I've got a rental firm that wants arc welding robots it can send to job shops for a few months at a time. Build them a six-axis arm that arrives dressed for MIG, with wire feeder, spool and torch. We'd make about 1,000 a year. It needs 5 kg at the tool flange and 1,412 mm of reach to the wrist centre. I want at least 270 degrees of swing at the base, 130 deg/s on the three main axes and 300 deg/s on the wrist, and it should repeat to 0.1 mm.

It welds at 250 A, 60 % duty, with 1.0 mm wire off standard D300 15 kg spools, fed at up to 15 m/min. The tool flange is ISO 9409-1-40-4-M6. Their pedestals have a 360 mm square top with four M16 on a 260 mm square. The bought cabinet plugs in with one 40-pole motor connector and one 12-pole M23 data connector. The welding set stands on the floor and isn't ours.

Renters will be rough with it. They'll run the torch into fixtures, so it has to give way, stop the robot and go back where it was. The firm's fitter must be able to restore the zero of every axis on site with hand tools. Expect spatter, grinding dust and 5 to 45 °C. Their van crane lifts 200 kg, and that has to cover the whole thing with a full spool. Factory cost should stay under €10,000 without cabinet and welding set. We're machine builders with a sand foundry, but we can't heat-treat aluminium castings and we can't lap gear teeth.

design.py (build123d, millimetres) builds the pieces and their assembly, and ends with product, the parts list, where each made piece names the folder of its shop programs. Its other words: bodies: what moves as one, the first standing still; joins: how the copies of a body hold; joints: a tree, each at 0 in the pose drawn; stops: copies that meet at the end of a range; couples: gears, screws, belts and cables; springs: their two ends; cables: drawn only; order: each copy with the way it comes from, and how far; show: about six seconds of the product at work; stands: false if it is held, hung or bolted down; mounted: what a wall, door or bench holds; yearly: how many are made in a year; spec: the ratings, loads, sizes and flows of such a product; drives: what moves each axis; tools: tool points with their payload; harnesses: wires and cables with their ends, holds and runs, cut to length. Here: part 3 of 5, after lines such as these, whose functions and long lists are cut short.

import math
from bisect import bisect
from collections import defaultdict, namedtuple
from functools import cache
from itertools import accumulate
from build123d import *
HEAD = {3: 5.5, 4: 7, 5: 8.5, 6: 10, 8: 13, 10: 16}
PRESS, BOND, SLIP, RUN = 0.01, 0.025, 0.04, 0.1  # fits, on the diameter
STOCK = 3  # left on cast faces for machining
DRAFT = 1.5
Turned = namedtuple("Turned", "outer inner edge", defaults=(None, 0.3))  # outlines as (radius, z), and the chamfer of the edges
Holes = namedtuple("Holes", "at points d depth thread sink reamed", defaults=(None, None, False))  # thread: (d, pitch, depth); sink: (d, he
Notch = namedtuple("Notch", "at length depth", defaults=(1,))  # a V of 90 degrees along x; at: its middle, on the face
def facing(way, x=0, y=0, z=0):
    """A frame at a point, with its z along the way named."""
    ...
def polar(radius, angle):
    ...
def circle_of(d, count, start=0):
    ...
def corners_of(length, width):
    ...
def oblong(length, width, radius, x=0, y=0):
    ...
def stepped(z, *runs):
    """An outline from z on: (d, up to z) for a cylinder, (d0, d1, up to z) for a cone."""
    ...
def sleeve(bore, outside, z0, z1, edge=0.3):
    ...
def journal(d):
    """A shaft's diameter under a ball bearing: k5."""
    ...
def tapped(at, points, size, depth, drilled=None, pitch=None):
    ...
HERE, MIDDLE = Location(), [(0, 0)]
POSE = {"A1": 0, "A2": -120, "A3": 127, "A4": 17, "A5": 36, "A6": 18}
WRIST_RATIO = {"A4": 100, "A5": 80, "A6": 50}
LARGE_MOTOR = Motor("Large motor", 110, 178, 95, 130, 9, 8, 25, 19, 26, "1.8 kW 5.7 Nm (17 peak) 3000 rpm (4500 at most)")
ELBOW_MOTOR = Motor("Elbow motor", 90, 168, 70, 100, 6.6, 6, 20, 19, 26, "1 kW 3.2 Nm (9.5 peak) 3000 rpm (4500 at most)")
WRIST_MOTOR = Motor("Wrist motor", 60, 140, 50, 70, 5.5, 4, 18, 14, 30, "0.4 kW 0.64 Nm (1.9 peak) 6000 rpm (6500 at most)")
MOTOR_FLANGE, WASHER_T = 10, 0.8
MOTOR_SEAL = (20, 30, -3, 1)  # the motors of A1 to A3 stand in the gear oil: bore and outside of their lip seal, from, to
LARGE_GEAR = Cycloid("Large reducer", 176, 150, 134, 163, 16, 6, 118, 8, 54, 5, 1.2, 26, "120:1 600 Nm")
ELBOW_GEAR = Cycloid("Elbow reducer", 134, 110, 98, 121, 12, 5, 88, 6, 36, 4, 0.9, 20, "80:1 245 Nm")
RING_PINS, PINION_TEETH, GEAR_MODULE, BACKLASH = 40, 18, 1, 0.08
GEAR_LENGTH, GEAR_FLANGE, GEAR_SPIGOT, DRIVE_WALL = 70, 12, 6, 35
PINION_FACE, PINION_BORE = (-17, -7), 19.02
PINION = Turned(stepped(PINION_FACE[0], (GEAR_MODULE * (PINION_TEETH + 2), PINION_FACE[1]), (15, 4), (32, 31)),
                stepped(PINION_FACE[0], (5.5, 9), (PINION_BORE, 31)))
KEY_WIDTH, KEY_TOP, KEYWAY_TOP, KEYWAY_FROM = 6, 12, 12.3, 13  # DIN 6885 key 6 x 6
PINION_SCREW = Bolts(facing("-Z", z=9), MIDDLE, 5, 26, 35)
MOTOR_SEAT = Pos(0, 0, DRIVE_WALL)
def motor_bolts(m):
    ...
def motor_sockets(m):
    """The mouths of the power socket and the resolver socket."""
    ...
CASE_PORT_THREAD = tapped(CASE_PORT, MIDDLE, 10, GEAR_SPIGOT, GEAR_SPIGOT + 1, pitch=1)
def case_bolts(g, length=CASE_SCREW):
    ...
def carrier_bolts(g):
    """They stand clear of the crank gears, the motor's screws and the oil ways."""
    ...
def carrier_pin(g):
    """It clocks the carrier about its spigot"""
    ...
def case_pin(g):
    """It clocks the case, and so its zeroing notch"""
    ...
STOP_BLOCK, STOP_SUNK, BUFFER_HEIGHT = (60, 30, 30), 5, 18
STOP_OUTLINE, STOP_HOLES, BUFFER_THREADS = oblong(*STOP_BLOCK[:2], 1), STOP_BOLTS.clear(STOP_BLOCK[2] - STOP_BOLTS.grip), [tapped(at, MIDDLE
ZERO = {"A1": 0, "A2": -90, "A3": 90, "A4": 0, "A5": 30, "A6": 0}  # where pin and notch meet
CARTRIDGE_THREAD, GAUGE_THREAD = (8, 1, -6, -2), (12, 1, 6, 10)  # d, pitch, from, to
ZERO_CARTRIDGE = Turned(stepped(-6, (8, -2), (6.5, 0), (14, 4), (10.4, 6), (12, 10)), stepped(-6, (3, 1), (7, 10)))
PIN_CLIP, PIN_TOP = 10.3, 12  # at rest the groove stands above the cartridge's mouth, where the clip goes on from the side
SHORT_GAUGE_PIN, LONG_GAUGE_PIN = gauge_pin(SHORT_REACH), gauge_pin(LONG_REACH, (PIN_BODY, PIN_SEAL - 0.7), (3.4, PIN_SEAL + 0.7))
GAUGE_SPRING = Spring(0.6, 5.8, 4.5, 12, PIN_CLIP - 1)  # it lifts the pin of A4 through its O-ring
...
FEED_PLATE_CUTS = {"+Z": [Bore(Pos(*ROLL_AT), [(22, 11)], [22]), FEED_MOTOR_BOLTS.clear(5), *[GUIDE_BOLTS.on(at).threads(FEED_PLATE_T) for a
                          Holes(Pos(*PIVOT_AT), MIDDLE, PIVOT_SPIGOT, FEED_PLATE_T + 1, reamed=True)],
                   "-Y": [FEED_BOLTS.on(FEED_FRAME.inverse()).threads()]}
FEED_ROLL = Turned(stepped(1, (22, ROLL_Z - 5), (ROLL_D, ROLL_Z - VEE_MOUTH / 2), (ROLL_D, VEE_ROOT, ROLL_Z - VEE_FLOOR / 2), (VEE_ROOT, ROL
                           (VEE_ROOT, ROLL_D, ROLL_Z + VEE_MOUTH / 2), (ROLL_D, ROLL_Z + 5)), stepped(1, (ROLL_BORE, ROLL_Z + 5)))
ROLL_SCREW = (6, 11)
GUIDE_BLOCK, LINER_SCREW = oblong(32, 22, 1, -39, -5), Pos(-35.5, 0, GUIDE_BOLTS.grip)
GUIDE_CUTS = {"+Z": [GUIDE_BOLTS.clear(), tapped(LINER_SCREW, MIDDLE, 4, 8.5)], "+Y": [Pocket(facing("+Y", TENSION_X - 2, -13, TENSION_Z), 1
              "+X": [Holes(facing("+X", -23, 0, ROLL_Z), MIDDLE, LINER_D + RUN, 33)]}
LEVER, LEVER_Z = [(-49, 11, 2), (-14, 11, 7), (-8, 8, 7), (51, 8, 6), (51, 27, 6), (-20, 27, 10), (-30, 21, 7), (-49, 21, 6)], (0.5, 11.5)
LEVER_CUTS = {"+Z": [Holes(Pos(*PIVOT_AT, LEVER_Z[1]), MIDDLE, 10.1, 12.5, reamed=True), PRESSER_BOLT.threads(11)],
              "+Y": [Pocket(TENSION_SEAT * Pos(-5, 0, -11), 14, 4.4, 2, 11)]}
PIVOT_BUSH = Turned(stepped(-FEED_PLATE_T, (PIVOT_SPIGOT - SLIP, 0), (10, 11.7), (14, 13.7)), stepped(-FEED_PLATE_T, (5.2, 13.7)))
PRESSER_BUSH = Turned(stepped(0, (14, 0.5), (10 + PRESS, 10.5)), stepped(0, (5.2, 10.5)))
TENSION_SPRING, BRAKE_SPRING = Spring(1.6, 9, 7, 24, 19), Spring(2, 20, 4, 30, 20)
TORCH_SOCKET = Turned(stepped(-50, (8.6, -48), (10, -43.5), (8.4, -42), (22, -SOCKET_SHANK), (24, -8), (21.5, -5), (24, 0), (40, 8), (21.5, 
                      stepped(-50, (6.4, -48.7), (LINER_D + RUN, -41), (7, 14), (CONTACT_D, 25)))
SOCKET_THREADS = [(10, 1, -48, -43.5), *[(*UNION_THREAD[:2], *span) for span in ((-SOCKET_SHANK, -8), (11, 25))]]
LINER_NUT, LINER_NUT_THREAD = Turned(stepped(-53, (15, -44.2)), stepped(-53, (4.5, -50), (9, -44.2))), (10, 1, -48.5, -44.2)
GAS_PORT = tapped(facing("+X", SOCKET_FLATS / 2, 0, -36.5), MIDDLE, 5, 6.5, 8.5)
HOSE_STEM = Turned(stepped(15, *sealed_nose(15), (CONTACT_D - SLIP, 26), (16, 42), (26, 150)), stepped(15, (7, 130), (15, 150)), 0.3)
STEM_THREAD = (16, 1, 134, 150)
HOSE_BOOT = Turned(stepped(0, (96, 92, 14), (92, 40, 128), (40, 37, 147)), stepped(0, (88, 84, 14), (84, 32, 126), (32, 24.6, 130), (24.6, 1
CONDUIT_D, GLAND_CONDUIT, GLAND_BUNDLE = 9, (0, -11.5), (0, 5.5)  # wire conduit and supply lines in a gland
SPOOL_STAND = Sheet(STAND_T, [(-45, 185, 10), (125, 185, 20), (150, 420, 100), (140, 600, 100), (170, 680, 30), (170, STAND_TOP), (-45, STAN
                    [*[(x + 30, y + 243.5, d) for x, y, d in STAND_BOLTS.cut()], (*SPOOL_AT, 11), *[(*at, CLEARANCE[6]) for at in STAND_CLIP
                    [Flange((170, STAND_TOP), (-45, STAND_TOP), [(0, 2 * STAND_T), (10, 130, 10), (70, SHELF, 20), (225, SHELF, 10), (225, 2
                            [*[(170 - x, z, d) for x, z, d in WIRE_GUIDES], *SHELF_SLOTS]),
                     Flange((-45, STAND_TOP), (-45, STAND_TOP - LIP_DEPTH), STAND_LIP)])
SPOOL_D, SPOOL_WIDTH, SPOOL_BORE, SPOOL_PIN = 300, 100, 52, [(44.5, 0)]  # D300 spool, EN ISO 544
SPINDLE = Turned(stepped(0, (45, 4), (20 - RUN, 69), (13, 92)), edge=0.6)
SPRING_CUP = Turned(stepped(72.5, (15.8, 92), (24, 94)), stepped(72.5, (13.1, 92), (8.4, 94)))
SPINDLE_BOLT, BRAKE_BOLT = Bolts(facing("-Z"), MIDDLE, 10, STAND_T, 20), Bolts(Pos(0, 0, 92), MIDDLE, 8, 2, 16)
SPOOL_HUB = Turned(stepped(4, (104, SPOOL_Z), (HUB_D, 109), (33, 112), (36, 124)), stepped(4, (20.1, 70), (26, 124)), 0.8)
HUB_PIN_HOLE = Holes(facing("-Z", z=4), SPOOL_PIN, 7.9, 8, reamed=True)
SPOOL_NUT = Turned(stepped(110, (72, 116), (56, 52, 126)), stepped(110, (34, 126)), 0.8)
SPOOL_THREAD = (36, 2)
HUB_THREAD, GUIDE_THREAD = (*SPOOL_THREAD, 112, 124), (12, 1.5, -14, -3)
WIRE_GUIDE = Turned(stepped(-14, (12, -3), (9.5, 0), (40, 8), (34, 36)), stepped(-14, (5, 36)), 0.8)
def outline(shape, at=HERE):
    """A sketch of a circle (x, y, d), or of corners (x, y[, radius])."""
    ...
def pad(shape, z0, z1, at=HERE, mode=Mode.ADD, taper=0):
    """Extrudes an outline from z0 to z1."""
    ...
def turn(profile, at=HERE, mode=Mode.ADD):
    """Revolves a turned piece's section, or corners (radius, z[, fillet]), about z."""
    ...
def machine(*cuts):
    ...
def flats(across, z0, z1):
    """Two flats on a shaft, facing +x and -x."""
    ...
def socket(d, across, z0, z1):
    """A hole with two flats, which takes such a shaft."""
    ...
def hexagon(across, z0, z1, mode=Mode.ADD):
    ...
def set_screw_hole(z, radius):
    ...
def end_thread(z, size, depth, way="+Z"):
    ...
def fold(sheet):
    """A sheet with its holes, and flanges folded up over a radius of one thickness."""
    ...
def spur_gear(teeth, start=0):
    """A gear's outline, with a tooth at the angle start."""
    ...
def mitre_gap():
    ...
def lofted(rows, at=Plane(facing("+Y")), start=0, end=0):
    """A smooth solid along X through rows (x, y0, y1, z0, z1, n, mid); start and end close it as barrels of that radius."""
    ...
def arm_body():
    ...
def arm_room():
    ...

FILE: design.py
def make_arm_housing():
    with BuildPart() as arm:
        add(arm_body())
        add(arm_room(), mode=Mode.SUBTRACT)
        machine(ARM_CUTS)
    return arm.part


def make_a4_housing():
    with BuildPart() as housing:
        turn(A4_HOUSING)
        turn(A4_ROOM, mode=Mode.SUBTRACT)
        turn([(48 - SLIP / 2, ARM_NOSE), (80, ARM_NOSE), (80, ARM_NOSE - 9), (47.5 - SLIP / 2, ARM_NOSE - 9), (47.5 - SLIP / 2, ARM_NOSE - 5), (48 - SLIP / 2, ARM_NOSE - 4.5)], mode=Mode.SUBTRACT)  # spigot
        machine(A4_CUTS)
    return housing.part


@cache
def belt_case():
    with BuildPart() as case:
        pad(BELT_CASE, BELT_FACE - STOCK, FAR_CHEEK, facing("+Y"), taper=-1.1)
    return case.part


@cache
def fork_body():
    skin = lofted([(x, -h, h, y0, y1, n, 0) for x, h, y0, y1, n in FORK_ROWS], end=FORK_ROWS[-1][1])
    with BuildPart() as body:
        add(skin)
        pad(CHEEK_BOSS, -12, 0, A5_CARTRIDGE, taper=DRAFT)
    return body.part


@cache
def fork_throat():
    with BuildPart() as throat:
        pad(THROAT, 2 - NEAR_CHEEK, 90, facing("-Y"))
    return throat.part


@cache
def fork_casting():
    with BuildPart() as casting:
        add(fork_body())
        add(fork_throat(), mode=Mode.SUBTRACT)
        add(belt_case())
    return casting.part


def make_fork():
    with BuildPart() as fork:
        add(fork_casting())
        machine(FORK_CUTS, *FORK_HOLES)
    return fork.part


@cache
def swing_body():
    with BuildPart() as body:
        turn(SWING_BARREL, facing("+Y") * Rot(0, 0, 180))
        turn(SWING_NOSE, facing("+X"))
    return body.part


@cache
def swing_room():
    with BuildPart() as room:
        turn(Turned(stepped(-55, (34, 20), (62, 55)), edge=0), facing("+Y") * Rot(0, 0, 180))
        turn(Turned(stepped(0, (29, 44), (44, 74), (62, 110)), edge=0), facing("+X"))
    return room.part


def make_swing_housing():
    with BuildPart() as swing:
        add(swing_body())
        add(swing_room(), mode=Mode.SUBTRACT)
        machine(SWING_CUTS)
    return swing.part


# ---------------------------------------------------------------- families of turned, cut and toothed pieces

def turned_piece(profile, *cuts):
    with BuildPart() as piece:
        turn(profile)
        machine(*cuts)
    return piece.part


def spring_piece(spring):
    return turned_piece(sleeve(spring.outer - 2 * spring.wire, spring.outer, 0, spring.fitted, 0))


def sheet_piece(sheet, *cuts):
    with BuildPart() as piece:
        fold(sheet)
        machine(*cuts)
    return piece.part


def shaft_profile(shaft):
    d = journal(shaft.d)
    return Turned(stepped(shaft.start, (d - 2 * SHAFT_CHAMFER, d, shaft.start + 2 * SHAFT_CHAMFER), (d, shaft.end - SHAFT_POINT), (d, shaft.flats - 0.6, shaft.end)),
                  stepped(shaft.start, *shaft.inside), 0)


def shaft_piece(shaft):
    with BuildPart() as piece:
        turn(shaft_profile(shaft))
        for stretch in shaft.stretches:
            flats(shaft.flats, *stretch)
    return piece.part


def pulley_tip(pulley):
    return REAR_TIP if pulley.teeth == REAR_TEETH else WRIST_TIP


def groove_flank(tip):
    """A groove on +x in a pulley of this radius: the centres of its bottom and of one rounded edge, and where that edge meets the bottom and the rim."""
    bottom, reach, apart = Vector(tip - GROOVE_DEPTH + GROOVE_RADIUS, 0), tip - GROOVE_TIP, GROOVE_RADIUS + GROOVE_TIP
    x = (reach ** 2 - apart ** 2 + bottom.X ** 2) / (2 * bottom.X)
    edge = Vector(x, math.sqrt(reach ** 2 - x ** 2))
    return bottom, edge, bottom + (edge - bottom) * (GROOVE_RADIUS / apart), edge * (tip / reach)


def belt_groove(tip):
    _, edge, flank, rim = groove_flank(tip)
    left = [flank, edge + (flank + rim - edge * 2).normalized() * GROOVE_TIP, rim, rim + Vector(1, 0)]
    right = [Vector(p.X, -p.Y) for p in left]
    return Face(Wire([Edge.make_three_point_arc(right[0], (tip - GROOVE_DEPTH, 0), left[0]), Edge.make_three_point_arc(*left[:3]), Edge.make_line(*left[2:]),
                      Edge.make_line(left[3], right[3]), Edge.make_line(right[3], right[2]), Edge.make_three_point_arc(*right[2::-1])]))


def pulley_piece(pulley, hole=None):
    with BuildPart() as piece:
        turn(pulley.blank)
        with BuildSketch(Plane.XY.offset(min(pulley.face))):
            with PolarLocations(0, pulley.teeth):
                add(belt_groove(pulley_tip(pulley) / 2 + PRESS))
        extrude(amount=abs(pulley.face[1] - pulley.face[0]), mode=Mode.SUBTRACT)
        if pulley.set_screw:
            machine(set_screw_hole(*pulley.set_screw))
        if hole:
            socket(*hole, pulley.blank.outer[0][1], pulley.blank.outer[-1][1])
    return piece.part


def mitre_piece(gear, *cuts):
    with BuildPart() as piece:
        turn(gear.blank, Rot(0, 0, 180 / MITRE_TEETH))
        with PolarLocations(0, MITRE_TEETH):
            add(mitre_gap(), mode=Mode.SUBTRACT)
        if gear.flats:
            flats(*gear.flats)
        if gear.socket:
            socket(*gear.socket, MITRE_FACE, gear.blank.outer[-1][1])
        machine(*cuts)
    return piece.part


# ---------------------------------------------------------------- drive train

def make_input_pinion():
    with BuildPart() as pinion:
        turn(PINION)
        with BuildSketch(Plane.XY.offset(PINION_FACE[0])):
            Circle(PINION_TEETH * GEAR_MODULE)
            add(spur_gear(PINION_TEETH), mode=Mode.SUBTRACT)
        extrude(amount=PINION_FACE[1] - PINION_FACE[0], mode=Mode.SUBTRACT)
        with BuildSketch(Plane.XY.offset(KEYWAY_FROM)):
            Rectangle(KEYWAY_TOP, KEY_WIDTH, align=(Align.MIN, Align.CENTER))
        extrude(amount=DRIVE_WALL, mode=Mode.SUBTRACT)
    return pinion.part

def make_motor_plate():
    with BuildPart() as plate:
        pad(MOTOR_PLATE, 0, MOTOR_PLATE_T)
        machine(*PLATE_CUTS)
    return plate.part


def make_motor_spacer():
    return turned_piece(MOTOR_SPACER, SPACER_CUTS)


def make_outer_shaft():
    return shaft_piece(OUTER_SHAFT)


def make_middle_shaft():
    return shaft_piece(MIDDLE_SHAFT)


def make_inner_shaft():
    return shaft_piece(INNER_SHAFT)


def make_a5_motor_pulley():
    return pulley_piece(A5_MOTOR_PULLEY)


def make_motor_pulley():
    return pulley_piece(MOTOR_PULLEY)


def make_outer_shaft_pulley():
    return pulley_piece(OUTER_PULLEY)


def make_middle_shaft_pulley():
    return pulley_piece(MIDDLE_PULLEY)


def make_wrist_pulley():
    return pulley_piece(WRIST_PULLEY, WRIST_PULLEY_SOCKET)


def make_a5_pulley():
    return pulley_piece(A5_PULLEY, SMALL_SOCKET)


def make_idler_pulley():
    return pulley_piece(IDLER_PULLEY, WRIST_PULLEY_SOCKET)


def make_tension_pulley():
    return pulley_piece(TENSION_PULLEY)


def make_tube_liner():
    return turned_piece(TUBE_LINER)


def make_cartridge_shim():
    return sheet_piece(CARTRIDGE_SHIM)


def make_pilot_plug():
    return turned_piece(PILOT_PLUG, PULLER_THREAD)


def make_window_cover():
    return sheet_piece(WINDOW_COVER)


def make_bearing_retainer():
    return sheet_piece(RETAINER)


def make_a5_input_gear():
    return mitre_piece(A5_INPUT_GEAR)


def make_a6_input_gear():
    return mitre_piece(A6_INPUT_GEAR)


def make_a5_cross_gear():
    return mitre_piece(A5_CROSS_GEAR, end_thread(A5_CROSS_GEAR.flats[2], *END_SCREW))


def make_a6_cross_gear():
    return mitre_piece(A6_CROSS_GEAR, end_thread(A6_CROSS_GEAR.flats[2], *END_SCREW))


def make_a6_idler_gear():
    return mitre_piece(A6_IDLER_GEAR)


def make_a6_output_gear():
    return mitre_piece(A6_OUTPUT_GEAR, end_thread(A6_OUTPUT_GEAR.flats[2], *END_SCREW))


A5_SHAFT_THREADS = [end_thread(A5_SHAFT.outer[-1][1], *END_SCREW), end_thread(A5_SHAFT.outer[0][1], *END_SCREW, "-Z")]


def make_a5_shaft():
    with BuildPart() as shaft:
        turn(A5_SHAFT)
        for stretch in A5_SHAFT_FLATS:
            flats(*stretch)
        machine(*A5_SHAFT_THREADS)
    return shaft.part


def make_bearing_cartridge():
    return turned_piece(BEARING_CARTRIDGE, CARTRIDGE_BOLTS.clear())


def make_pulley_spacer():
    return turned_piece(PULLEY_SPACER)


def make_tensioner_post():
    return turned_piece(TENSIONER_POST, TENSIONER_BOLTS.clear())


def make_eccentric_bush():
    return turned_piece(ECCENTRIC_BUSH, *ECCENTRIC_HOLES)


def make_pulley_rim():
    return sheet_piece(PULLEY_RIM)


def make_wrist_cover():
    return sheet_piece(WRIST_COVER)


def make_wrist_gasket():
    return sheet_piece(WRIST_GASKET)


def make_tool_flange():
    return turned_piece(TOOL_FLANGE, FLANGE_CUTS)


# ---------------------------------------------------------------- stops, boxes and fittings

def make_stop_block():
    with BuildPart() as block:
        pad(STOP_OUTLINE, 0, STOP_BLOCK[2])
        machine(STOP_HOLES, *BUFFER_THREADS)
    return block.part


def make_waist_stop():
    with BuildPart() as block:
        pad(WAIST_STOP, -STOP_KEY[1], A1_PAD[1])
        machine(WAIST_STOP_CUTS, *A1_PAD_THREADS)
    return block.part


def make_base_cover():
    with BuildPart() as cover:
        revolve(outline([(y, z + COVER_T / 2) for y, z in corners_of(COVER_HEIGHT, COVER_T)], facing("+X")), Axis(COVER_AXIS * facing("-Y")), COVER_ARC)
        machine(*[bolt.clear() for bolt in BASE_COVER_BOLTS])
    return cover.part


def make_rating_plate():
    return sheet_piece(RATING_PLATE)


def make_short_gauge_pin():
    return turned_piece(SHORT_GAUGE_PIN)


def make_long_gauge_pin():
    return turned_piece(LONG_GAUGE_PIN)


def make_gauge_spring():
    return spring_piece(GAUGE_SPRING)


def make_gauge_block():
    with BuildPart() as block:
        pad(GAUGE_BLOCK, -BLOCK_T, 0)
        machine(cartridge_seat(HERE)[1], BLOCK_BOLTS.clear())
    return block.part


def make_zeroing_cartridge():
    return turned_piece(ZERO_CARTRIDGE)


def make_gauge_holder():
    with BuildPart() as holder:
        pad(GAUGE_HOLDER, 0, GAUGE_BOLTS.grip)
        machine(*GAUGE_CUTS)
    return holder.part


def make_harness_post():
    return turned_piece(POST, POST_HOLE, TOMMY_HOLE)


def make_junction_box():
    with BuildPart() as box:
        pad(BOX_OUTLINE, 0, BOX_DEPTH)
        for opening in BOX_HOLLOWS:
            pad(opening, 0, BOX_DEPTH, mode=Mode.SUBTRACT)
    return box.part


def make_motor_box():
    with BuildPart() as box:
        add(make_junction_box())
        machine(BOX_STUD.clear())
    return box.part


def make_box_gasket():
    return sheet_piece(BOX_GASKET)


def make_motor_box_lid():
    return sheet_piece(MOTOR_BOX_LID, POWER_SOCKET_BOLTS.on(Pos(0, 0, BOX_LID)).threads(BOX_LID))


def make_resolver_box_lid():
    return sheet_piece(RESOLVER_BOX_LID, DATA_SOCKET_BOLTS.on(Pos(0, 0, BOX_LID)).threads(BOX_LID))


def make_resolver_board():
    with BuildPart() as board:
        with BuildSketch():
            Rectangle(*BOARD_SIZE)
            with Locations(*BOARD_HOLES):
                Circle(1.6, mode=Mode.SUBTRACT)
        extrude(amount=BOARD_T)
    return board.part


# ---------------------------------------------------------------- torch

def make_insulating_disc():
    return turned_piece(INSULATING_DISC, DISC_CUTS)


def make_torch_bracket():
    with BuildPart() as bracket:
        pad(TORCH_BRACKET, -TORCH_BRACKET_WIDTH / 2, TORCH_BRACKET_WIDTH / 2, facing("-Y"))
        machine(TORCH_BRACKET_CUTS)
    return bracket.part


def make_torch_insulator():
    return turned_piece(TORCH_INSULATOR, INSULATOR_HOLES)


def make_torch_holder():
    return turned_piece(TORCH_HOLDER, HOLDER_CUTS)


def make_screw_bush():
    return turned_piece(SCREW_BUSH)


def make_holder_cap():
    return turned_piece(HOLDER_CAP, CAP_BOLTS.clear(3))


def make_release_piston():
    return turned_piece(RELEASE_PISTON)


def make_release_spring():
    return spring_piece(RELEASE_SPRING)


def make_torch_barrel():
    return turned_piece(TORCH_BARREL, BARREL_CUTS)


def make_neck_collar():
    return turned_piece(NECK_COLLAR, KEY_HOLE)


def make_hose_collar():
    return turned_piece(HOSE_COLLAR)


def make_neck_plug():
    return turned_piece(NECK_PLUG)


def make_torch_body():
    return turned_piece(TORCH_BODY)


def make_body_sleeve():
    return turned_piece(BODY_SLEEVE)


def make_union_collar():
    return turned_piece(UNION_COLLAR)


def make_union_nut():
    with BuildPart() as nut:
        turn(UNION_NUT)
        pad((0, 0, UNION_THREAD[0]), 0, UNION_THREAD[2], mode=Mode.SUBTRACT)
        flats(*UNION_FLATS)
    return nut.part


def make_torch_boot():
    return turned_piece(TORCH_BOOT)


def make_neck_sleeve():
    return turned_piece(NECK_SLEEVE)


NECK_TIP = Pos(0, -NECK_RADIUS, NECK_BEND) * Rot(NECK_ANGLE, 0, 0) * Pos(0, NECK_RADIUS, NECK_END)


def neck_piece(layer):
    with BuildPart() as tube:
        with BuildLine(Plane.YZ):
            straight = Line((0, layer.start), (0, NECK_BEND))
            bend = JernArc(straight @ 1, straight % 1, NECK_RADIUS, NECK_ANGLE)
            Line(bend @ 1, bend @ 1 + (bend % 1) * layer.end)
        with BuildSketch(Plane.XY.offset(layer.start)):
            Circle(layer.d / 2)
            Circle(layer.d / 2 - layer.wall, mode=Mode.SUBTRACT)
        sweep()
    return tube.part


def make_neck_jacket():
    with BuildPart() as jacket:
        add(neck_piece(NECK_JACKET))
        machine(JACKET_KEY_HOLE)
    return jacket.part


def make_swan_neck():
    return neck_piece(NECK_TUBE)


def make_neck_head():
    with BuildPart() as head:
        turn(NECK_HEAD)
        pad((0, 0, NECK_THREAD[0]), -NECK_THREAD[2], 0, mode=Mode.SUBTRACT)
    return head.part


def make_gas_diffuser():
    with BuildPart() as diffuser:
        turn(DIFFUSER)
        machine(TIP_SEAT, *GAS_HOLES)
        flats(*DIFFUSER_FLATS)
    return diffuser.part


def make_contact_tip():
    with BuildPart() as tip:
        turn(CONTACT_TIP)
        flats(*TIP_FLATS)
    return tip.part


def make_nozzle_seat():
    with BuildPart() as ring:
        turn(NOZZLE_SEAT)
        pad((0, 0, SEAT_THREAD[0]), NOZZLE_SEAT.outer[0][1], NOZZLE_SEAT.outer[-1][1], mode=Mode.SUBTRACT)
    return ring.part


def make_gas_nozzle():
    return turned_piece(NOZZLE)


# ---------------------------------------------------------------- feeder and spool stand

def make_feeder_bracket():
    return sheet_piece(FEEDER_BRACKET)


def make_feeder_tray():
    return sheet_piece(FEEDER_TRAY)


def make_feeder_hood():
    return sheet_piece(FEEDER_HOOD)


def make_feed_plate():
    with BuildPart() as plate:
        pad(FEED_PLATE, -FEED_PLATE_T, 0)
        machine(FEED_PLATE_CUTS)
    return plate.part


def make_feed_roll():
    return turned_piece(FEED_ROLL, set_screw_hole(*ROLL_SCREW))


def make_guide_block():
    with BuildPart() as block:
        pad(GUIDE_BLOCK, 0, GUIDE_BOLTS.grip)
        machine(GUIDE_CUTS)
    return block.part


def make_pressure_lever():
    with BuildPart() as lever:
        pad(LEVER, *LEVER_Z)
        machine(LEVER_CUTS)
    return lever.part


def make_pivot_bush():
    return turned_piece(PIVOT_BUSH)


def make_presser_bush():
    return turned_piece(PRESSER_BUSH)


def make_tension_spring():
    return spring_piece(TENSION_SPRING)


def make_brake_spring():
    return spring_piece(BRAKE_SPRING)


def make_torch_socket():
    with BuildPart() as outlet:
        turn(TORCH_SOCKET)
        flats(SOCKET_FLATS, TORCH_SOCKET.outer[0][1], 0)
        machine(GAS_PORT)
    return outlet.part


def make_liner_nut():
    with BuildPart() as nut:
        turn(LINER_NUT)
        pad((0, 0, LINER_NUT_THREAD[0]), *LINER_NUT_THREAD[2:], mode=Mode.SUBTRACT)
    return nut.part


def make_socket_bush():
    with BuildPart() as bush:
        turn(SOCKET_BUSH)
        flats(*BUSH_FLATS)
        machine(BUSH_SOCKET)
    return bush.part


def make_socket_washer():
    return turned_piece(SOCKET_WASHER)


def make_current_bar():
    return sheet_piece(CURRENT_BAR)


def make_hose_stem():
    with BuildPart() as stem:
        turn(HOSE_STEM)
        pad((0, 0, STEM_THREAD[0]), *STEM_THREAD[2:], mode=Mode.SUBTRACT)
    return stem.part


def make_hose_boot():
    return turned_piece(HOSE_BOOT)


def make_spool_stand():
    return sheet_piece(SPOOL_STAND)


def make_spool_spindle():
    return turned_piece(SPINDLE, SPINDLE_BOLT.threads(), BRAKE_BOLT.threads())


def make_spring_cup():
    return turned_piece(SPRING_CUP)


def make_spool_hub():
    return turned_piece(SPOOL_HUB, HUB_PIN_HOLE)


def make_spool_nut():
    with BuildPart() as nut:
        turn(SPOOL_NUT)
        pad((0, 0, SPOOL_THREAD[0]), SPOOL_NUT.outer[0][1], SPOOL_NUT.outer[-1][1], mode=Mode.SUBTRACT)
    return nut.part


def make_wire_guide():
    return turned_piece(WIRE_GUIDE)

# ---------------------------------------------------------------- bought: servomotors

def motor_inside(m):
    """Bore of the case, and z from and to of front bearing, winding, rear bearing, brake and resolver."""
    return m.side - 16, (2, 12), (18, m.length - 76), (m.length - 70, m.length - 60), (m.length - 56, m.length - 30), (m.length - 22, m.length - 6)


def make_motor_case(m):
    bore, front, _, rear, _, resolver = motor_inside(m)
    channel = m.circle / math.sqrt(8) - HEAD[m.screw] / 2 - 2
    with BuildPart() as case:
        with BuildSketch():
            Rectangle(m.side, m.side)
            Circle(m.circle / 2 + HEAD[m.screw] / 2 + 2, mode=Mode.INTERSECT)
        extrude(amount=m.length)
        with BuildSketch(Plane.XY.offset(MOTOR_FLANGE)):  # channels over the flange's screws
            with GridLocations(2 * channel + 40, 2 * channel + 40, 2, 2):
                RectangleRounded(40, 40, HEAD[m.screw] / 2 + 1)
        extrude(amount=m.length, mode=Mode.SUBTRACT)
        for z in (MOTOR_FLANGE + 14, rear[0] - 8):  # seams of the end shields
            with BuildSketch(Plane.XY.offset(z)):
                Rectangle(m.side + 2, m.side + 2)
                Rectangle(m.side - 2, m.side - 2, mode=Mode.SUBTRACT)
            extrude(amount=1.5, mode=Mode.SUBTRACT)
        with BuildSketch(Plane.XY.offset(MOTOR_FLANGE + 15)):  # grooves that leave a rib beside each channel
            with PolarLocations(m.side / 2, 4), Locations((0, 0.75 * channel), (0, -0.75 * channel)):
                Rectangle(3, m.side / 30)
        extrude(amount=m.length, mode=Mode.SUBTRACT)
        for x, y in circle_of(0.84 * m.side, 4, 45):  # screws of the rear cover
            pad((x, y, m.screw), m.length, m.length + m.screw / 2)
            pad([(x + u, y + v) for u, v in circle_of(0.55 * m.screw, 6)], m.length + 0.5, m.length + m.screw / 2, mode=Mode.SUBTRACT)
        turn(Turned(stepped(-3, (m.spigot - SLIP, 1)), edge=0.5))
        turn(Turned(stepped(m.length - 2, (0.7 * m.side, m.length + 4), (0.3 * m.side, m.length + 14)), edge=1.5))
        for at in motor_sockets(m):
            if m is WRIST_MOTOR:
                pad(oblong(22, 30, 8, 0, -4), -24, 0, at)
            else:
                pad(oblong(26, 26, 4), -7, 0, at)
            pad((0, 0, 17), -7, 0, at, Mode.SUBTRACT)
        turn(Turned(stepped(-3, (m.shaft + 2, front[0]), (m.shaft + 19, front[1]), (bore, rear[0]), (m.shaft + 19, rear[1]), (bore, resolver[0] - 4), (36, resolver[1])), edge=0), mode=Mode.SUBTRACT)
        if m is not WRIST_MOTOR:
            turn(sleeve(m.spigot - SLIP, m.spigot + 5.2, 0, 1.6, 0), mode=Mode.SUBTRACT)  # O-ring groove
            turn(sleeve(*MOTOR_SEAL, 0), mode=Mode.SUBTRACT)
        machine(motor_bolts(m).clear()._replace(d=m.hole))
    return case.part


def make_motor_rotor(m):
    bore, front, winding, rear, _, resolver = motor_inside(m)
    with BuildPart() as rotor:
        turn(Turned(stepped(-m.shaft_length, (m.shaft, -3), (m.shaft + 1, front[1]), (m.shaft + 5, winding[0] + 6), (0.6 * bore, winding[1] - 6),
                            (m.shaft + 5, rear[0]), (m.shaft + 1, resolver[1] - 1)), edge=0.5))
        if m is WRIST_MOTOR:
            pad(oblong(4, 14, 0.5, MOTOR_FLAT + 2), -m.shaft_length, -6, mode=Mode.SUBTRACT)
        else:
            pad(oblong(6, KEY_WIDTH - 0.02, 0.3, KEY_TOP - 3), 4.5 - m.shaft_length, -5)
            machine(PINION_SCREW.on(MOTOR_SEAT.inverse()).threads())
    return rotor.part


def make_motor_stator(m):
    bore, _, winding, *_ = motor_inside(m)
    gap = 0.6 * bore + 1
    return turned_piece(Turned(stepped(winding[0], (bore - 4, winding[0] + 8), (bore, winding[1] - 8), (bore - 4, winding[1])),
                               stepped(winding[0], (gap + 3, winding[0] + 8), (gap, winding[1] - 8), (gap + 3, winding[1])), 1.5))


def make_motor_brake(m):
    bore, *_, brake, _ = motor_inside(m)
    return turned_piece(Turned(stepped(brake[0], (bore, brake[1] - 7), (bore - 8, brake[1])), stepped(brake[0], (m.shaft + 1.4, brake[1])), 0))


def make_motor_resolver(m):
    return make_ring(m.shaft + 1.4, 36, *motor_inside(m)[5])


def make_motor_bearing(m):
    return make_ring(m.shaft + 1.04, m.shaft + 19, 0, 10)


# ---------------------------------------------------------------- bought: cycloidal and strain-wave reducers

DISC_LEVELS, DISC_T_CYCLOID, MAIN_BEARINGS = (-39.5, -51), 10.5, (-28, -61)
A4_BEARING = (34.5, 41.5)  # the hollow unit carries its wave generator in a ball bearing, which takes the thrust both ways
A4_UNIT_SEAL = (38, 48, A4_OUTPUT, A4_OUTPUT + 4)  # its own lip seal, in front of that bearing: bore, outside, from, to


def crank_centres(g):
    return [(0, side * GEAR_MODULE * (PINION_TEETH + g.teeth) / 2) for side in (1, -1)]


def post_centres(g):
    return [(side * 0.29 * g.carrier, 0) for side in (1, -1)]


def case_notch(g):
    """Under the cartridge of A2 or A3 when that axis stands at its zero."""
    angle = POSE["A2"] - ZERO["A2"] - 90 if g is LARGE_GEAR else 90 + ZERO["A3"] - POSE["A3"]
    return Notch(Rot(0, 0, angle) * facing("+X", g.body / 2, 0, -30) * Rot(0, 0, 90), 10)


def make_reducer_case(g):
    with BuildPart() as case:
        turn(Turned(stepped(-GEAR_LENGTH - GEAR_SPIGOT, (g.body - SLIP, -GEAR_LENGTH), (g.flange, GEAR_FLANGE - GEAR_LENGTH), (g.body, -12)),
                    stepped(-GEAR_LENGTH - GEAR_SPIGOT, (0, -GEAR_LENGTH), (g.carrier - 4, -61), (g.carrier + 6, -52), (g.carrier + 1, -28), (g.carrier + 6, -12)), 0.5))
        with BuildSketch(Plane.XY.offset(DISC_LEVELS[1])):
            with PolarLocations(g.carrier / 2, RING_PINS):
                Circle(g.pin / 2)
        extrude(amount=22)
        machine(case_bolts(g).clear(), case_pin(g).above(), case_notch(g))
        if g is LARGE_GEAR:
            machine(CASE_PORT_THREAD)
    return case.part


def make_reducer_carrier(g):
    with BuildPart() as carrier:
        turn(Turned(stepped(-28, (g.carrier - 10, -19), (g.carrier - SLIP, 0)), edge=0.5))
        turn(Turned(stepped(-64, (g.carrier - 6, -61), (g.carrier - 10, -52)), edge=0))
        for x, y in post_centres(g):
            pad((x, y, g.crank - 2), -52, -28)
        for x, y in crank_centres(g):
            pad((x, y, GEAR_MODULE * (g.teeth + 3)), -17, 0, mode=Mode.SUBTRACT)
            pad((x, y, 14), -64, 0, mode=Mode.SUBTRACT)
        pad((0, 0, 24), -64, 0, mode=Mode.SUBTRACT)
        machine(carrier_bolts(g).threads(), carrier_pin(g).below())
    return carrier.part


def make_reducer_crank(g):
    with BuildPart() as crank:
        pad((0, 0, 14 - SLIP), 1 - GEAR_LENGTH, -7)
        extrude(spur_gear(g.teeth, 90).moved(Pos(0, 0, -16)), 8, dir=(0, 0, 1))
        for side, z in zip((1, -1), DISC_LEVELS):
            pad((side * g.throw, 0, g.crank - SLIP), z, z + DISC_T_CYCLOID)
    return crank.part


def make_reducer_disc(g):
    def lobe_point(turned):
        """Where a ring pin touches the disc once the ring has turned so far."""
        centre = Vector(*polar(g.carrier / 2, turned)) - Vector(*polar(g.throw, RING_PINS * turned))
        normal = Vector(*polar(g.carrier / 2, turned)) - Vector(*polar(g.throw * RING_PINS, RING_PINS * turned))
        return centre - normal.normalized() * (g.pin / 2 + RUN)

    lobe = 360 / (RING_PINS - 1)
    arcs = [Edge.make_three_point_arc(*[lobe_point((k + share) * lobe) for share in arc]) for k in range(RING_PINS - 1)
            for arc in ((-0.1, 0, 0.1), (0.1, 0.2, 0.3), (0.3, 0.5, 0.7), (0.7, 0.8, 0.9))]
    with BuildPart() as disc:
        with BuildSketch():
            add(Face(Wire(arcs)))
            Circle(12, mode=Mode.SUBTRACT)
            with Locations(*crank_centres(g)):
                Circle(g.crank / 2, mode=Mode.SUBTRACT)
            with Locations(*post_centres(g)):
                Circle(g.crank / 2 + g.throw - 0.5, mode=Mode.SUBTRACT)
        extrude(amount=DISC_T_CYCLOID)
    return disc.part


def make_a4_circular_spline():
    return turned_piece(Turned(stepped(0, (84 - SLIP, 26)), stepped(0, (55.2, 13), (58, 26)), 0.5), A4_CASE_BOLTS.threads())


def make_a4_flexspline():
    return turned_piece([(27, 2), (27.5, 2), (27.5, 33), (46, 33), (46, 10), (51.5, 10), (52, 10.5), (52, 35), (63, 35), (63, A4_OUTPUT), (48 - SLIP / 2, A4_OUTPUT),
                         (48 - SLIP / 2, A4_OUTPUT + 3), (42, A4_OUTPUT + 3), (42, 36), (27, 36), (27, A4_UNIT_SEAL[3]),
                         *stepped(A4_UNIT_SEAL[3], (A4_UNIT_SEAL[1], A4_OUTPUT), (44, A4_BEARING[1]), (47, A4_BEARING[0]), (44, 33)), (27, 33)],
                        A4_OUTPUT_BOLTS.clear(), A4_OUTPUT_PIN.below(), Notch(facing("+X", 52, 0, GAUGE_SEAT.position.Z - A4_SEAT) * Rot(0, 0, 90), 6))


def make_a4_wave_generator():
    hub, collar, end = A4_INPUT_SEAL[0], A4_UNIT_SEAL[0], A4_UNIT_SEAL[3]
    with BuildPart() as generator:
        turn(Turned(stepped(-6, (hub - 2, hub, -4), (hub, 2), (53.9, 12), (34, 32), (37.5, A4_BEARING[0]), (35 - SLIP, A4_BEARING[1]), (collar, end)),
                    stepped(-6, (28, 22, -3), (22, 22), (28, end))))
        socket(OUTER_SHAFT.d + RUN, OUTER_SHAFT.flats + RUN, -6, 22)
    return generator.part


def make_wrist_circular_spline():
    return turned_piece(Turned(stepped(-16, (WAVE_BODY - SLIP, 0), (WAVE_FLANGE, 6)), stepped(-16, (44.2, -8), (52, -2), (60, 6)), 0.5), WAVE_CASE_BOLTS.clear())


def make_wrist_flexspline():
    return turned_piece(Turned(stepped(-15, (44, -3), (50 - SLIP, 6.5), (64, WAVE_OUTPUT)), stepped(-15, (43, -3), (10, 9), (20, WAVE_OUTPUT))),
                        tapped(WAVE_OUTPUT_BOLTS.at, WAVE_OUTPUT_BOLTS.points, 3, 5.5, 5.6), OUTPUT_PIN.below())


def make_wrist_wave_generator():
    with BuildPart() as generator:
        turn(Turned(stepped(-16, (16, -15), (42.9, -9), (16, -3.3)), stepped(-16, (0, -7), (10, -3.3))))
        socket(*SMALL_SOCKET, -16, -7)
    return generator.part


# ---------------------------------------------------------------- bought: standard parts

BEARINGS = {"6805": (25, 37, 7), "6807": (35, 47, 7), "6803": (17, 26, 5), "6802": (15, 24, 5), "6801": (12, 21, 5),
            "6702": (15, 21, 4), "6903": (17, 30, 7), "608": (8, 22, 7), "688": (8, 16, 5), "MR128": (8, 12, 3.5), "6200": (10, 30, 9)}


def make_ring(bore, outside, z0, z1):
    return turned_piece(sleeve(bore, outside, z0, z1))


def make_oil_seal(bore, outside, width):
    return make_ring(bore, outside + RUN, 0, width)  # its rubber jacket is larger than the seat


def make_ball(d):
    with BuildPart() as ball:
        Sphere(d / 2)
    return ball.part


def make_gauge_cap():
    return turned_piece(Turned(stepped(4, (15, PIN_TOP + 2)), stepped(4, (GAUGE_THREAD[0], PIN_TOP + 0.5), (0, PIN_TOP + 2)), 0.5))


def make_circlip(groove, outside, t, gap=None):
    with BuildPart() as clip:
        with BuildSketch():
            Circle(outside / 2)
            Circle(groove / 2, mode=Mode.SUBTRACT)
            Rectangle(outside, gap or groove / 6, align=(Align.MIN, Align.CENTER), mode=Mode.SUBTRACT)
        extrude(amount=t)
    return clip.part


def make_bearing_ring(number, which):
    bore, outside, width = BEARINGS[number]
    play = RUN * (which == "outer")
    race, balls = (bore + share * (outside - bore) + play for share in (0.32, 0.19))  # the row of balls is a ridge in the outer ring
    track = stepped(0, (race, 0.38 * width + play / 4), (balls, 0.62 * width - play / 4), (race, width))
    return turned_piece(Turned(track, stepped(0, (bore, width)), 0.2) if which == "inner" else Turned(stepped(0, (outside, width)), track, 0.2))


def make_screw(size, length):
    with BuildPart() as screw:
        turn(Turned(stepped(-length, (size, 0), (HEAD[size], size)), edge=size / 10))
        hexagon(0.8 * size, 0.45 * size, size, Mode.SUBTRACT)
    return screw.part


def make_button_screw(size, length):
    with BuildPart() as screw:
        turn([(0, -length), (size / 2, -length), (size / 2, 0), (0.95 * size, 0), (0.9 * size, 0.2 * size), (0.45 * size, 0.55 * size), (0, 0.55 * size)])
        hexagon(0.62 * size, 0.15 * size, size, Mode.SUBTRACT)
    return screw.part


def with_washer(bare_screw, d, t):
    with BuildPart() as screw:
        add(bare_screw)
        pad((0, 0, d), -t, 0)
    return screw.part


def make_set_screw(size, length):
    with BuildPart() as screw:
        turn(Turned(stepped(-length, (size, 0)), edge=size / 10))
        hexagon(size / 2, -size / 2, 0, Mode.SUBTRACT)
    return screw.part


def make_nut(size, across, height):
    with BuildPart() as nut:
        hexagon(across, 0, height)
        Hole(size / 2)
    return nut.part


def make_lock_nut(size, across, height, overall):
    with BuildPart() as nut:
        hexagon(across, 0, height)
        pad((0, 0, 0.9 * across), height, overall)
        Hole(size / 2)
    return nut.part


def make_clinch_nut():
    return turned_piece(Turned(stepped(-0.9, (5.4, 0), (7.9, 2)), stepped(-0.9, (4, 2)), 0))


def make_dowel(d, length):
    return turned_piece(Turned(stepped(0, (d, length)), edge=0.5))


def make_diamond_pin(d, length):
    """A round shank, an undercut, and a head with four flats that leave two lands, toward +y and -y."""
    shank = length / 2 - 0.5
    with BuildPart() as pin:
        turn(Turned(stepped(0, (d + 2 * PRESS, shank), (0.65 * d, shank + 1), (d - PRESS, length)), edge=0.5))
        with BuildSketch(Plane.XY.offset(length / 2)):
            Circle(d)
            Polygon((0.4 * d, 0), (0, 0.7 * d), (-0.4 * d, 0), (0, -0.7 * d), mode=Mode.SUBTRACT)
        extrude(amount=length, mode=Mode.SUBTRACT)
    return pin.part


def make_o_ring(bore, cord):
    with BuildPart() as ring:
        Torus((bore + cord) / 2, cord / 2)
    return ring.part


def make_belt(tip, centres):
    """The corded back of a toothed belt, round two like pulleys; its teeth are left out"""
    with BuildPart() as belt:
        with BuildSketch():
            with Locations((centres / 2, 0)):
                SlotCenterToCenter(centres, tip + 2 * BELT_BACK)
                SlotCenterToCenter(centres, tip + SLIP, mode=Mode.SUBTRACT)
        extrude(amount=BELT_WIDTH)
    return belt.part


def make_wrist_belt(centres, length):
    """The same, with one span pushed out by its tensioner."""
    x, y = tensioner_centre(centres, bush_setting(centres, length))
    first, second = (math.degrees(math.atan2(y, run)) for run in (x, centres - x))

    def loop(radius):
        wraps = [((0, 0), (270, 180, 90 + first)), ((x, y), (90 + first, 90, 90 - second)), ((centres, 0), (90 - second, 0, -90))]
        arcs = [[Vector(*centre) + Vector(*polar(radius, angle)) for angle in angles] for centre, angles in wraps]
        return Face(Wire([edge for arc, following in zip(arcs, arcs[1:] + arcs[:1]) for edge in (Edge.make_three_point_arc(*arc), Edge.make_line(arc[2], following[0]))]))

    with BuildPart() as belt:
        extrude(loop(WRIST_TIP / 2 + BELT_BACK), BELT_WIDTH, dir=(0, 0, 1))
        extrude(loop((WRIST_TIP + SLIP) / 2), BELT_WIDTH, dir=(0, 0, 1), mode=Mode.SUBTRACT)
    return belt.part


def make_oil_plug():
    with BuildPart() as plug:
        turn(OIL_PLUG)
        hexagon(5, -1, 4, Mode.SUBTRACT)
    return plug.part


def make_oil_pipe(length):
    return turned_piece(Turned(stepped(-6, (10, 0), (DRAIN_D, length)), stepped(-6, (DRAIN_BORE, length - 9), (10, length))))


def make_drain_elbow():
    with BuildPart() as elbow:
        pad(oblong(ELBOW_SIDE, ELBOW_SIDE, 2), 0, ELBOW_SIDE)
        pad((0, 0, 10), -6, 0)
        pad((0, 0, DRAIN_BORE), -6, (ELBOW_SIDE + DRAIN_BORE) / 2, mode=Mode.SUBTRACT)
        pad((0, 0, 10), -9, 0, ELBOW_PORT, Mode.SUBTRACT)
    return elbow.part


def make_eye_bolt():
    with BuildPart() as bolt:
        turn(Turned(stepped(-20.5, (12, 0), (30, 4), (30, 16, 10)), edge=1))
        with Locations(facing("+X", z=27.5)):
            Torus(21, 6, rotation=(0, 0, 90))
    return bolt.part


def make_clip(d):
    _, y, z = clip_centre(d)
    with BuildPart() as clip:
        pad(oblong(16, y + 6, 2, 0, y / 2 - 3), 0, 3)
        pad((y, z, d + 3), -8, 8, facing("+X"))
        pad((y, z, d), -8, 8, facing("+X"), Mode.SUBTRACT)
        machine(clip_bolt(HERE).clear())
    return clip.part


def make_board_spacer():
    with BuildPart() as spacer:
        hexagon(5.5, 0, BOARD_SPACER)
        pad((0, 0, 3), -5, 0)
        pad((0, 0, 3), 2, BOARD_SPACER, mode=Mode.SUBTRACT)
    return spacer.part


def make_power_socket():
    with BuildPart() as housing:
        pad(oblong(43, 113, 4), 0, 4)
        pad(oblong(43, 93, 6), 4, 28)
        pad(oblong(34, 85, 3), -12, 0)
        pad(oblong(36, 86, 3), 16, 28, mode=Mode.SUBTRACT)
        machine(POWER_SOCKET_BOLTS.clear())
    return housing.part


def make_data_socket():
    with BuildPart() as housing:
        pad(oblong(29, 29, 3, *DATA_SOCKET_AT), 0, 3)
        turn(Turned(stepped(-10, (19.6, 1), (23, 22)), stepped(-10, (0, 10), (19, 22))), Pos(*DATA_SOCKET_AT))
        machine(DATA_SOCKET_BOLTS.clear())
    return housing.part


def make_panel_fitting(d, length, bore):
    """A socket or union with an M12 shank that a nut holds in a wall."""
    return turned_piece(Turned(stepped(-12, (12, 0), (d, 4), (d - 4, length)), stepped(-12, (0, 4), (bore, length)), 0.5))


def make_current_socket():
    with BuildPart() as inlet:
        turn(Turned(stepped(-SOCKET_SHANK, (24, 0), (34, 6), (26, 22)), stepped(-SOCKET_SHANK, (0, -6), (13, 22)), 0.5))
        flats(SOCKET_FLATS, -SOCKET_SHANK, 0)
    return inlet.part


def make_waist_buffer():
    with BuildPart() as buffer:
        pad(oblong(*A1_PAD[:2], 3), 0, A1_PAD[2])
        pad((0, 0, 6), -8, 0)
    return buffer.part


def make_tension_bolt():
    with BuildPart() as bolt:
        pad((0, 0, 4), 3, 55, facing("+Y"))
        pad((0, 0, 9), -2.5, 2.5)
        Hole(2.05)
    return bolt.part


def make_gas_valve():
    with BuildPart() as valve:
        pad(oblong(24, 24, 2), 0, 34)
        pad((0, 0, 28), 12, 44, facing("+Y", z=17))
        turn(Turned(stepped(-14, (12, 1), (8, 44))))
    return valve.part


def make_feed_motor_case():
    return turned_piece(Turned(stepped(-120, (44, -115), (52, -50), (48, -FEED_PLATE_T), (22 - SLIP, -6)), stepped(-120, (0, -30), (10.1, -6)), 0.8),
                        FEED_MOTOR_BOLTS._replace(at=Pos(0, 0, -FEED_PLATE_T)).threads())


def make_feed_motor_shaft():
    with BuildPart() as shaft:
        turn(Turned(stepped(-29.9, (10, 21))))
        pad(oblong(4, 10, 0.5, 6), 0, 21, mode=Mode.SUBTRACT)
    return shaft.part


def make_pillar():
    return turned_piece(Turned(stepped(0, (30, 8), (30, 22, 14), (22, 26), (22, 30, 32), (30, PILLAR_HEIGHT)), edge=1), end_thread(PILLAR_HEIGHT, 6, 13), end_thread(0, 6, 13, "-Z"))


def make_knob():
    with BuildPart() as knob:
        turn(Turned(stepped(-8, (4, 0), (26, 22, 6))))
        pad(oblong(6, 22, 2), 6, 18, taper=3)
    return knob.part


def make_impact_switch():
    return turned_piece(Turned(stepped(SWITCH_FACE, (SWITCH_THREAD[0], SWITCH_END))))


def make_hose_cuff():
    return turned_piece(Turned(stepped(-14, (16, 0), (34, 16)), stepped(-14, (8, 16)), 0.8))


def make_entry_grommet(bundle):
    return turned_piece(Turned(stepped(-10, (ENTRY_D + 1.8, 0), (31, 2)), stepped(-10, (bundle, 2)), 0.8))


def make_hose_gland():
    """Its rubber insert grips each line; only the wire conduit's hole is drawn"""
    return turned_piece(Turned(stepped(-14, (40, 0), (50, 8), (44, 30)), stepped(-14, (0, -4), (34, 8), (36, 30)), 0.4), Holes(HERE, [GLAND_CONDUIT], CONDUIT_D, 15))


def make_spool():
    with BuildPart() as spool:
        turn(Turned(stepped(0, (SPOOL_D, 5), (180, SPOOL_WIDTH - 5), (SPOOL_D, SPOOL_WIDTH)), stepped(0, (SPOOL_BORE, SPOOL_WIDTH)), 1))
        with BuildSketch(Plane.XY.offset(12)):
            Circle(80)
            Circle(SPOOL_BORE / 2 + 6, mode=Mode.SUBTRACT)
            with PolarLocations(0, 3, 30, 180):
                Rectangle(170, 4, mode=Mode.SUBTRACT)
        extrude(amount=SPOOL_WIDTH, mode=Mode.SUBTRACT)
        pad((*SPOOL_PIN[0], 10), 0, 12, mode=Mode.SUBTRACT)
    return spool.part


# ---------------------------------------------------------------- parts list

ORANGE, BLACK = "#f2601c paint", "#17181a paint"
A356, ALUMINIUM, CASE_STEEL, FREE_STEEL, MILD_STEEL = "aluminium A356", "aluminium 6061-T6", "case-hardening steel 16MnCr5", "free-cutting steel 11SMnPb30", "mild steel S235"
ACETAL, BRASS, PHENOLIC = "acetal (POM)", "brass C360", "phenolic laminate"
PIECES = {}


def thread(male, d, pitch, z0, z1, at=HERE):
    return {"male": male, "d": d, "pitch": pitch, "from": point(at, 0, 0, z0), "to": point(at, 0, 0, z1)}


def threads_of(holes):
    return [thread(False, *holes.thread[:2], 0, -holes.thread[2], holes.at * Pos(x, y)) for x, y in holes.points]


def point(frame, x=0, y=0, z=0):
    return [round(v, 4) for v in (frame * Pos(x, y, z)).position]


def way(frame, x=0, y=0, z=1):
    return [round(v, 7) for v in ((frame * Pos(x, y, z)).position - frame.position).normalized()]


def made(material, finish, *names, **more):
    for name in names:
        PIECES[name] = {"folder": name.lower().replace(" ", "_"), "material": material, "finish": finish, **more}


def bought(name, sold_as, finish=None, material="steel", grams=None, **more):
    PIECES[name] = {"bought": sold_as, **({"finish": finish, "material": material} if finish else {}), **({"grams": grams} if grams else {}), **more}


made("ductile iron", BLACK, "Base")
made(A356, ORANGE, "Column", "Link arm", "Arm housing", "A4 housing", "Fork", "Swing housing")  # as cast: the shop cannot treat castings to T6
made(ALUMINIUM, ORANGE, "Motor plate", "Pilot plug")
made("aluminium 5052-H32", ORANGE, "Wrist cover", "Window cover")
made("aluminium 5052-H32", "aluminium", "Rating plate")
made("aluminium 5052-H32", BLACK, "Motor box lid", "Resolver box lid", "Feeder tray")
made("aluminium 6063-T6", BLACK, "Junction box", "Motor box")
made(ALUMINIUM, "aluminium", "Motor spacer", "Motor pulley", "Outer shaft pulley", "Middle shaft pulley", "Wrist pulley", "A5 pulley", "Torch bracket", "Torch holder", "Gauge holder",
     "A5 motor pulley", "Idler pulley", "Tension pulley", "Holder cap", "Gauge block")
made(CASE_STEEL, "steel", "Input pinion", "A5 input gear", "A6 input gear", "A5 cross gear", "A6 cross gear", "A6 idler gear", "A6 output gear")
made("alloy steel 42CrMo4", "steel", "Outer shaft", "Middle shaft", "Inner shaft", "A5 shaft")
made("alloy steel 42CrMo4", "blackened steel", "Tool flange")
made(FREE_STEEL, "steel", "Release piston", "Bearing cartridge", "Pulley spacer", "Pivot bush", "Presser bush", "Spring cup", "Eccentric bush", "Tube liner")
made("alloy steel 42CrMo4", "steel", "Tensioner post", threads=[thread(True, *TENSIONER_THREAD)])
made(ALUMINIUM, "aluminium", "Zeroing cartridge", threads=[thread(True, *CARTRIDGE_THREAD), thread(True, *GAUGE_THREAD)])
made("stainless steel 303", "stainless steel", "Short gauge pin", "Long gauge pin")
made(FREE_STEEL, "blackened steel", "Harness post", threads=[thread(True, *POST_THREAD)])
made(FREE_STEEL, "zinc steel", "Spool spindle")
made("tool steel O1", "steel", "Feed roll")
made(MILD_STEEL, ORANGE, "Stop block")
made("structural steel S355", BLACK, "Waist stop")
made("steel DC01", BLACK, "Base cover")
made(MILD_STEEL, "zinc steel", "Bearing retainer", "Pulley rim", "Pressure lever")
made(MILD_STEEL, BLACK, "Feeder bracket", "Spool stand")
made("steel DC01", ORANGE, "Feeder hood")
made("spring steel", "steel", "Tension spring", "Brake spring", "Gauge spring", "Release spring")
made(ACETAL, "black plastic", "Spool hub", threads=[thread(True, *HUB_THREAD)])
made(ACETAL, "black plastic", "Spool nut", threads=[thread(False, *SPOOL_THREAD, 110, 126)])
made(ACETAL, "black plastic", "Wire guide")
made(PHENOLIC, "#7a3028 plastic", "Insulating disc", "Torch insulator", "Feed plate")
made(PHENOLIC, "black plastic", "Neck sleeve", "Body sleeve", "Socket bush", "Socket washer", "Screw bush", "Hose collar")
made(BRASS, "brass", "Nozzle seat", threads=[thread(False, *SEAT_THREAD[:2], NOZZLE_SEAT.outer[0][1], NOZZLE_SEAT.outer[-1][1])])
made(BRASS, "brass", "Liner nut", threads=[thread(False, *LINER_NUT_THREAD)])
made("stainless steel 304", "stainless steel", "Neck collar", "Cartridge shim")
made("stainless steel 304", "stainless steel", "Neck jacket", set=True)
made(BRASS, "brass", "Guide block", "Union collar", "Torch body", "Neck plug")
made(BRASS, "brass", "Hose stem", threads=[thread(False, *STEM_THREAD)])
made(FREE_STEEL, "blackened steel", "Torch barrel", threads=[thread(True, *t) for t in BARREL_THREADS])
made(BRASS, "brass", "Torch socket", threads=[thread(True, *t) for t in SOCKET_THREADS])
made(BRASS, "brass", "Union nut", threads=[thread(False, *UNION_THREAD[:2], 0, UNION_THREAD[2])])
made(BRASS, "brass", "Gas diffuser", threads=[thread(True, *DIFFUSER_THREAD), thread(True, *SEAT_THREAD), *threads_of(TIP_SEAT)])
made("copper", "copper", "Contact tip", threads=[thread(True, *TIP_THREAD)])
made("copper", "copper", "Swan neck", set=True)
made(BRASS, "brass", "Neck head", threads=[thread(False, *NECK_THREAD[:2], 0, -NECK_THREAD[2])])
made("copper", "chrome", "Gas nozzle")
made("copper", "copper", "Current bar")
made("rubber NBR", "black rubber", "Box gasket", "Wrist gasket")
made("rubber CR", "black rubber", "Torch boot", "Hose boot")
made("FR4", "green", "Resolver board")
for carrier, at in (("Column", A2_CARTRIDGE), ("Arm housing", A3_CARTRIDGE), ("Gauge holder", A4_CARTRIDGE), ("Gauge block", HERE)):
    PIECES[carrier]["threads"] = threads_of(cartridge_seat(at)[1])
PIECES["Torch holder"]["threads"] = threads_of(HOLDER_CUTS["+Y"][0])
PIECES["Column"]["threads"].append(thread(False, 8, 1.25, 0, -17, SHOULDER_POST))

MOTOR_PARTS = {"case": BLACK, "stator": "copper", "rotor": "steel", "brake": "blackened steel", "resolver": "zinc steel", "bearing": "steel"}
for motor, masses in ((LARGE_MOTOR, (1700, 3200, 1500, 800, 90, 50)), (ELBOW_MOTOR, (1100, 1800, 950, 500, 90, 50)), (WRIST_MOTOR, (480, 320, 330, 230, 90, 35))):
    sold_as = f"AC servomotor 400 V {motor.rating} with 24 V brake and resolver" + ", oil-tight with FKM shaft seal" * (motor is not WRIST_MOTOR)
    for (part, finish), mass in zip(MOTOR_PARTS.items(), masses):
        bought(f"{motor.name} {part}", sold_as, finish, "aluminium" if part == "case" else "steel", mass)
    PIECES[f"{motor.name} case"]["threads"] = [thread(False, 17, 1, 0, -7, at) for at in motor_sockets(motor)]
    if motor is not WRIST_MOTOR:
        PIECES[f"{motor.name} rotor"]["threads"] = threads_of(PINION_SCREW.on(MOTOR_SEAT.inverse()).threads())
        bought(f"{motor.name} seal", sold_as, "black rubber", "rubber FKM", 3)
        bought(f"{motor.name} O-ring", f"ORING {motor.spigot}x2")
REDUCER_PARTS = {"case": ORANGE, "carrier": "steel", "crank": "steel", "disc": "steel", "bearing": "steel", "seal": "black rubber"}
for gear, masses in ((LARGE_GEAR, (2700, 3300, 270, 850, 200, 20)), (ELBOW_GEAR, (1350, 1500, 140, 380, 120, 15))):
    for (part, finish), mass in zip(REDUCER_PARTS.items(), masses):
        bought(f"{gear.name} {part}", f"cycloidal reducer {gear.rating} with angular-contact main bearings, dowel holes and zeroing notch", finish, "rubber FKM" if part == "seal" else "steel", mass)
    PIECES[f"{gear.name} carrier"]["threads"] = threads_of(carrier_bolts(gear).threads())
PIECES["Large reducer case"]["threads"] = threads_of(CASE_PORT_THREAD)
WAVE_PARTS = ("circular spline", "flexspline", "wave generator", "crossed rollers")
for axis, size, masses in (("A4", "hollow, size 20", (560, 720, 180, 80)), ("A5", "flat, size 20", (270, 260, 70, 45)), ("A6", "flat, size 20", (270, 260, 70, 45))):
    for part, mass in zip(WAVE_PARTS, masses):
        bought(f"{axis} {part}", f"strain wave reducer unit {WRIST_RATIO[axis]}:1, {size}, sealed, with crossed-roller bearing",
               "blackened steel" if part == "flexspline" else ORANGE if part == "circular spline" and axis != "A4" else "steel", grams=mass)
bought("A4 input bearing", PIECES["A4 flexspline"]["bought"], "steel", grams=30)
bought("A4 unit seal", PIECES["A4 flexspline"]["bought"], "black rubber", "rubber FKM", 5)
PIECES["A4 circular spline"]["threads"] = threads_of(A4_CASE_BOLTS.threads())
for axis in ("A5", "A6"):
    PIECES[f"{axis} flexspline"]["threads"] = threads_of(tapped(WAVE_OUTPUT_BOLTS.at, WAVE_OUTPUT_BOLTS.points, 3, 5.5))
OPEN_BEARINGS, SLOW_BEARINGS = ("6803", "6903 open"), ("6807", "6200")
for number in (*BEARINGS, "6903 open"):
    sold_as = f"BEARING {number}" if number in OPEN_BEARINGS else "greased ball bearing {} {}x{}x{} with non-contact seals".format(number, *BEARINGS[number])
    for which in ("inner", "outer"):
        bought(f"Bearing {number} {which} ring", sold_as + " C3" * (number not in SLOW_BEARINGS), "steel")
for shaft_d, outside in ((12, 14), (25, 28.3)):  # these two run in narrow bores
    bought(f"Circlip {shaft_d}", f"spiral circlip without lugs for a DIN 471 groove {shaft_d}, {outside} over the ring", "blackened steel", "spring steel", flexible=True)
bought("Circlip 17", "circlip DIN 471 17", "blackened steel", "spring steel", flexible=True)
# The lips of seals, the sealing cap and flat gaskets are drawn at their nominal sizes, without their squeeze
bought("Shaft seal", "radial shaft seal 17x26x4 FKM", "black rubber", "rubber FKM")
OIL_SEALS = {"Input gear seal": (28, 35, 4), "Inner shaft seal": (8, 16, 4), "Trunnion seal": (35, 42, 4), "A5 shaft seal": (8, 12, 3), "A4 input seal": A4_INPUT_SEAL}
for seal, sizes in OIL_SEALS.items():
    bought(seal, "radial shaft seal {}x{}x{} FKM".format(*sizes), "black rubber", "rubber FKM")
bought("Coupling", "metal bellows coupling 4 Nm 10000 rpm, bores 14 and 8, for 0.15 of offset", "steel", "stainless steel 304", 70, threads=[threads_of(set_screw_hole(*at))[0] for at in COUPLING_SCREWS])
bought("Gauge clip", "DIN6799 2.3")
bought("Gauge cap", "protective screw cap M12x1", "nickel", "brass", threads=[thread(False, *GAUGE_THREAD[:2], 4, PIN_TOP + 0.5)])
bought("Gauge O-ring", "ORING 3.2x1")
bought("Plug O-ring", "ORING 9.5x1.5")
bought("Liner O-ring", "ORING 3.7x1.5")
bought("Contact band", "louvred contact band for a 12 bore, silver plated, 300 A", "silver", "phosphor bronze", flexible=True)
bought("Seat ball", f"BALL {BALL_D}")
bought("Neck insulation", "silicone-coated glass-fibre sleeving 12x1, 4 kV", "white plastic", "silicone")
bought("Nozzle bush", "nozzle insulator of bonded mica, 700 C", "white plastic", "ceramic", 5)
bought("Disc spring", "disc spring 24.4x36x2, drawn flat", "blackened steel", "spring steel")
bought("Tension bolt", "swing bolt DIN 444 M4x55", "zinc steel", threads=[thread(True, 4, 0.7, 35, 55, facing("+Y"))])
bought("Tension nut", "DIN466 M4")
bought("Waist buffer", "polyurethane block buffer 28x24x32, 95 Shore A, with M6 stud", "white plastic", "TPU", threads=[thread(True, 6, 1, 0, -8)])
bought("A4 seal", "radial shaft seal 104x116x6 FKM", "black rubber", "rubber FKM")

bought("Sealing cap", "end cover seal 35x6 NBR", "black rubber", "rubber NBR")
bought("Rear belt", "toothed belt HTD 300-5M-9", "black rubber", "rubber")
bought("A5 belt", f"toothed belt HTD {A5_BELT_LENGTH}-5M-9", "black rubber", "rubber")
bought("A6 belt", f"toothed belt HTD {A6_BELT_LENGTH}-5M-9", "black rubber", "rubber")
bought("Stop buffer", "polyurethane buffer 25x20, 92 Shore A, with M6 stud", "white plastic", "TPU", threads=[thread(True, 6, 1, 0, -8)])
bought("Wrist buffer", "polyurethane buffer 20x6, 92 Shore A, with M4 stud", "black plastic", "TPU", threads=[thread(True, 4, 0.7, 0, -6)])
bought("Oil plug", "magnetic screw plug DIN 908 M10x1 with sealing ring", ORANGE, threads=[thread(True, 10, 1, 0, -7)])
for name, length in (("Drain stub", DRAIN_STUB), ("Drain pipe", DRAIN_PIPE)):
    bought(name, f"lubrication extension piece M10x1 x {length}", "zinc steel", threads=[thread(True, 10, 1, 0, -6), thread(False, 10, 1, length, length - 9)])
bought("Drain elbow", "adjustable lubrication elbow M10x1", "zinc steel", threads=[thread(True, 10, 1, 0, -6), thread(False, 10, 1, 0, -9, ELBOW_PORT)])
bought("Eye bolt", "eye bolt DIN 580 M12", ORANGE, threads=[thread(True, 12, 1.75, 0, -20.5)])
bought("Loop clip", f"conduit holder {LOOP_CONDUIT} with a hinged lid that snaps shut by hand", "black plastic", "PA6")
bought("Trunk clip", f"rubber-lined P-clip DIN 3016 {TRUNK_CONDUIT}", "blackened steel")
bought("Supply clip", f"rubber-lined P-clip DIN 3016 {SUPPLY_BUNDLE}", "blackened steel")
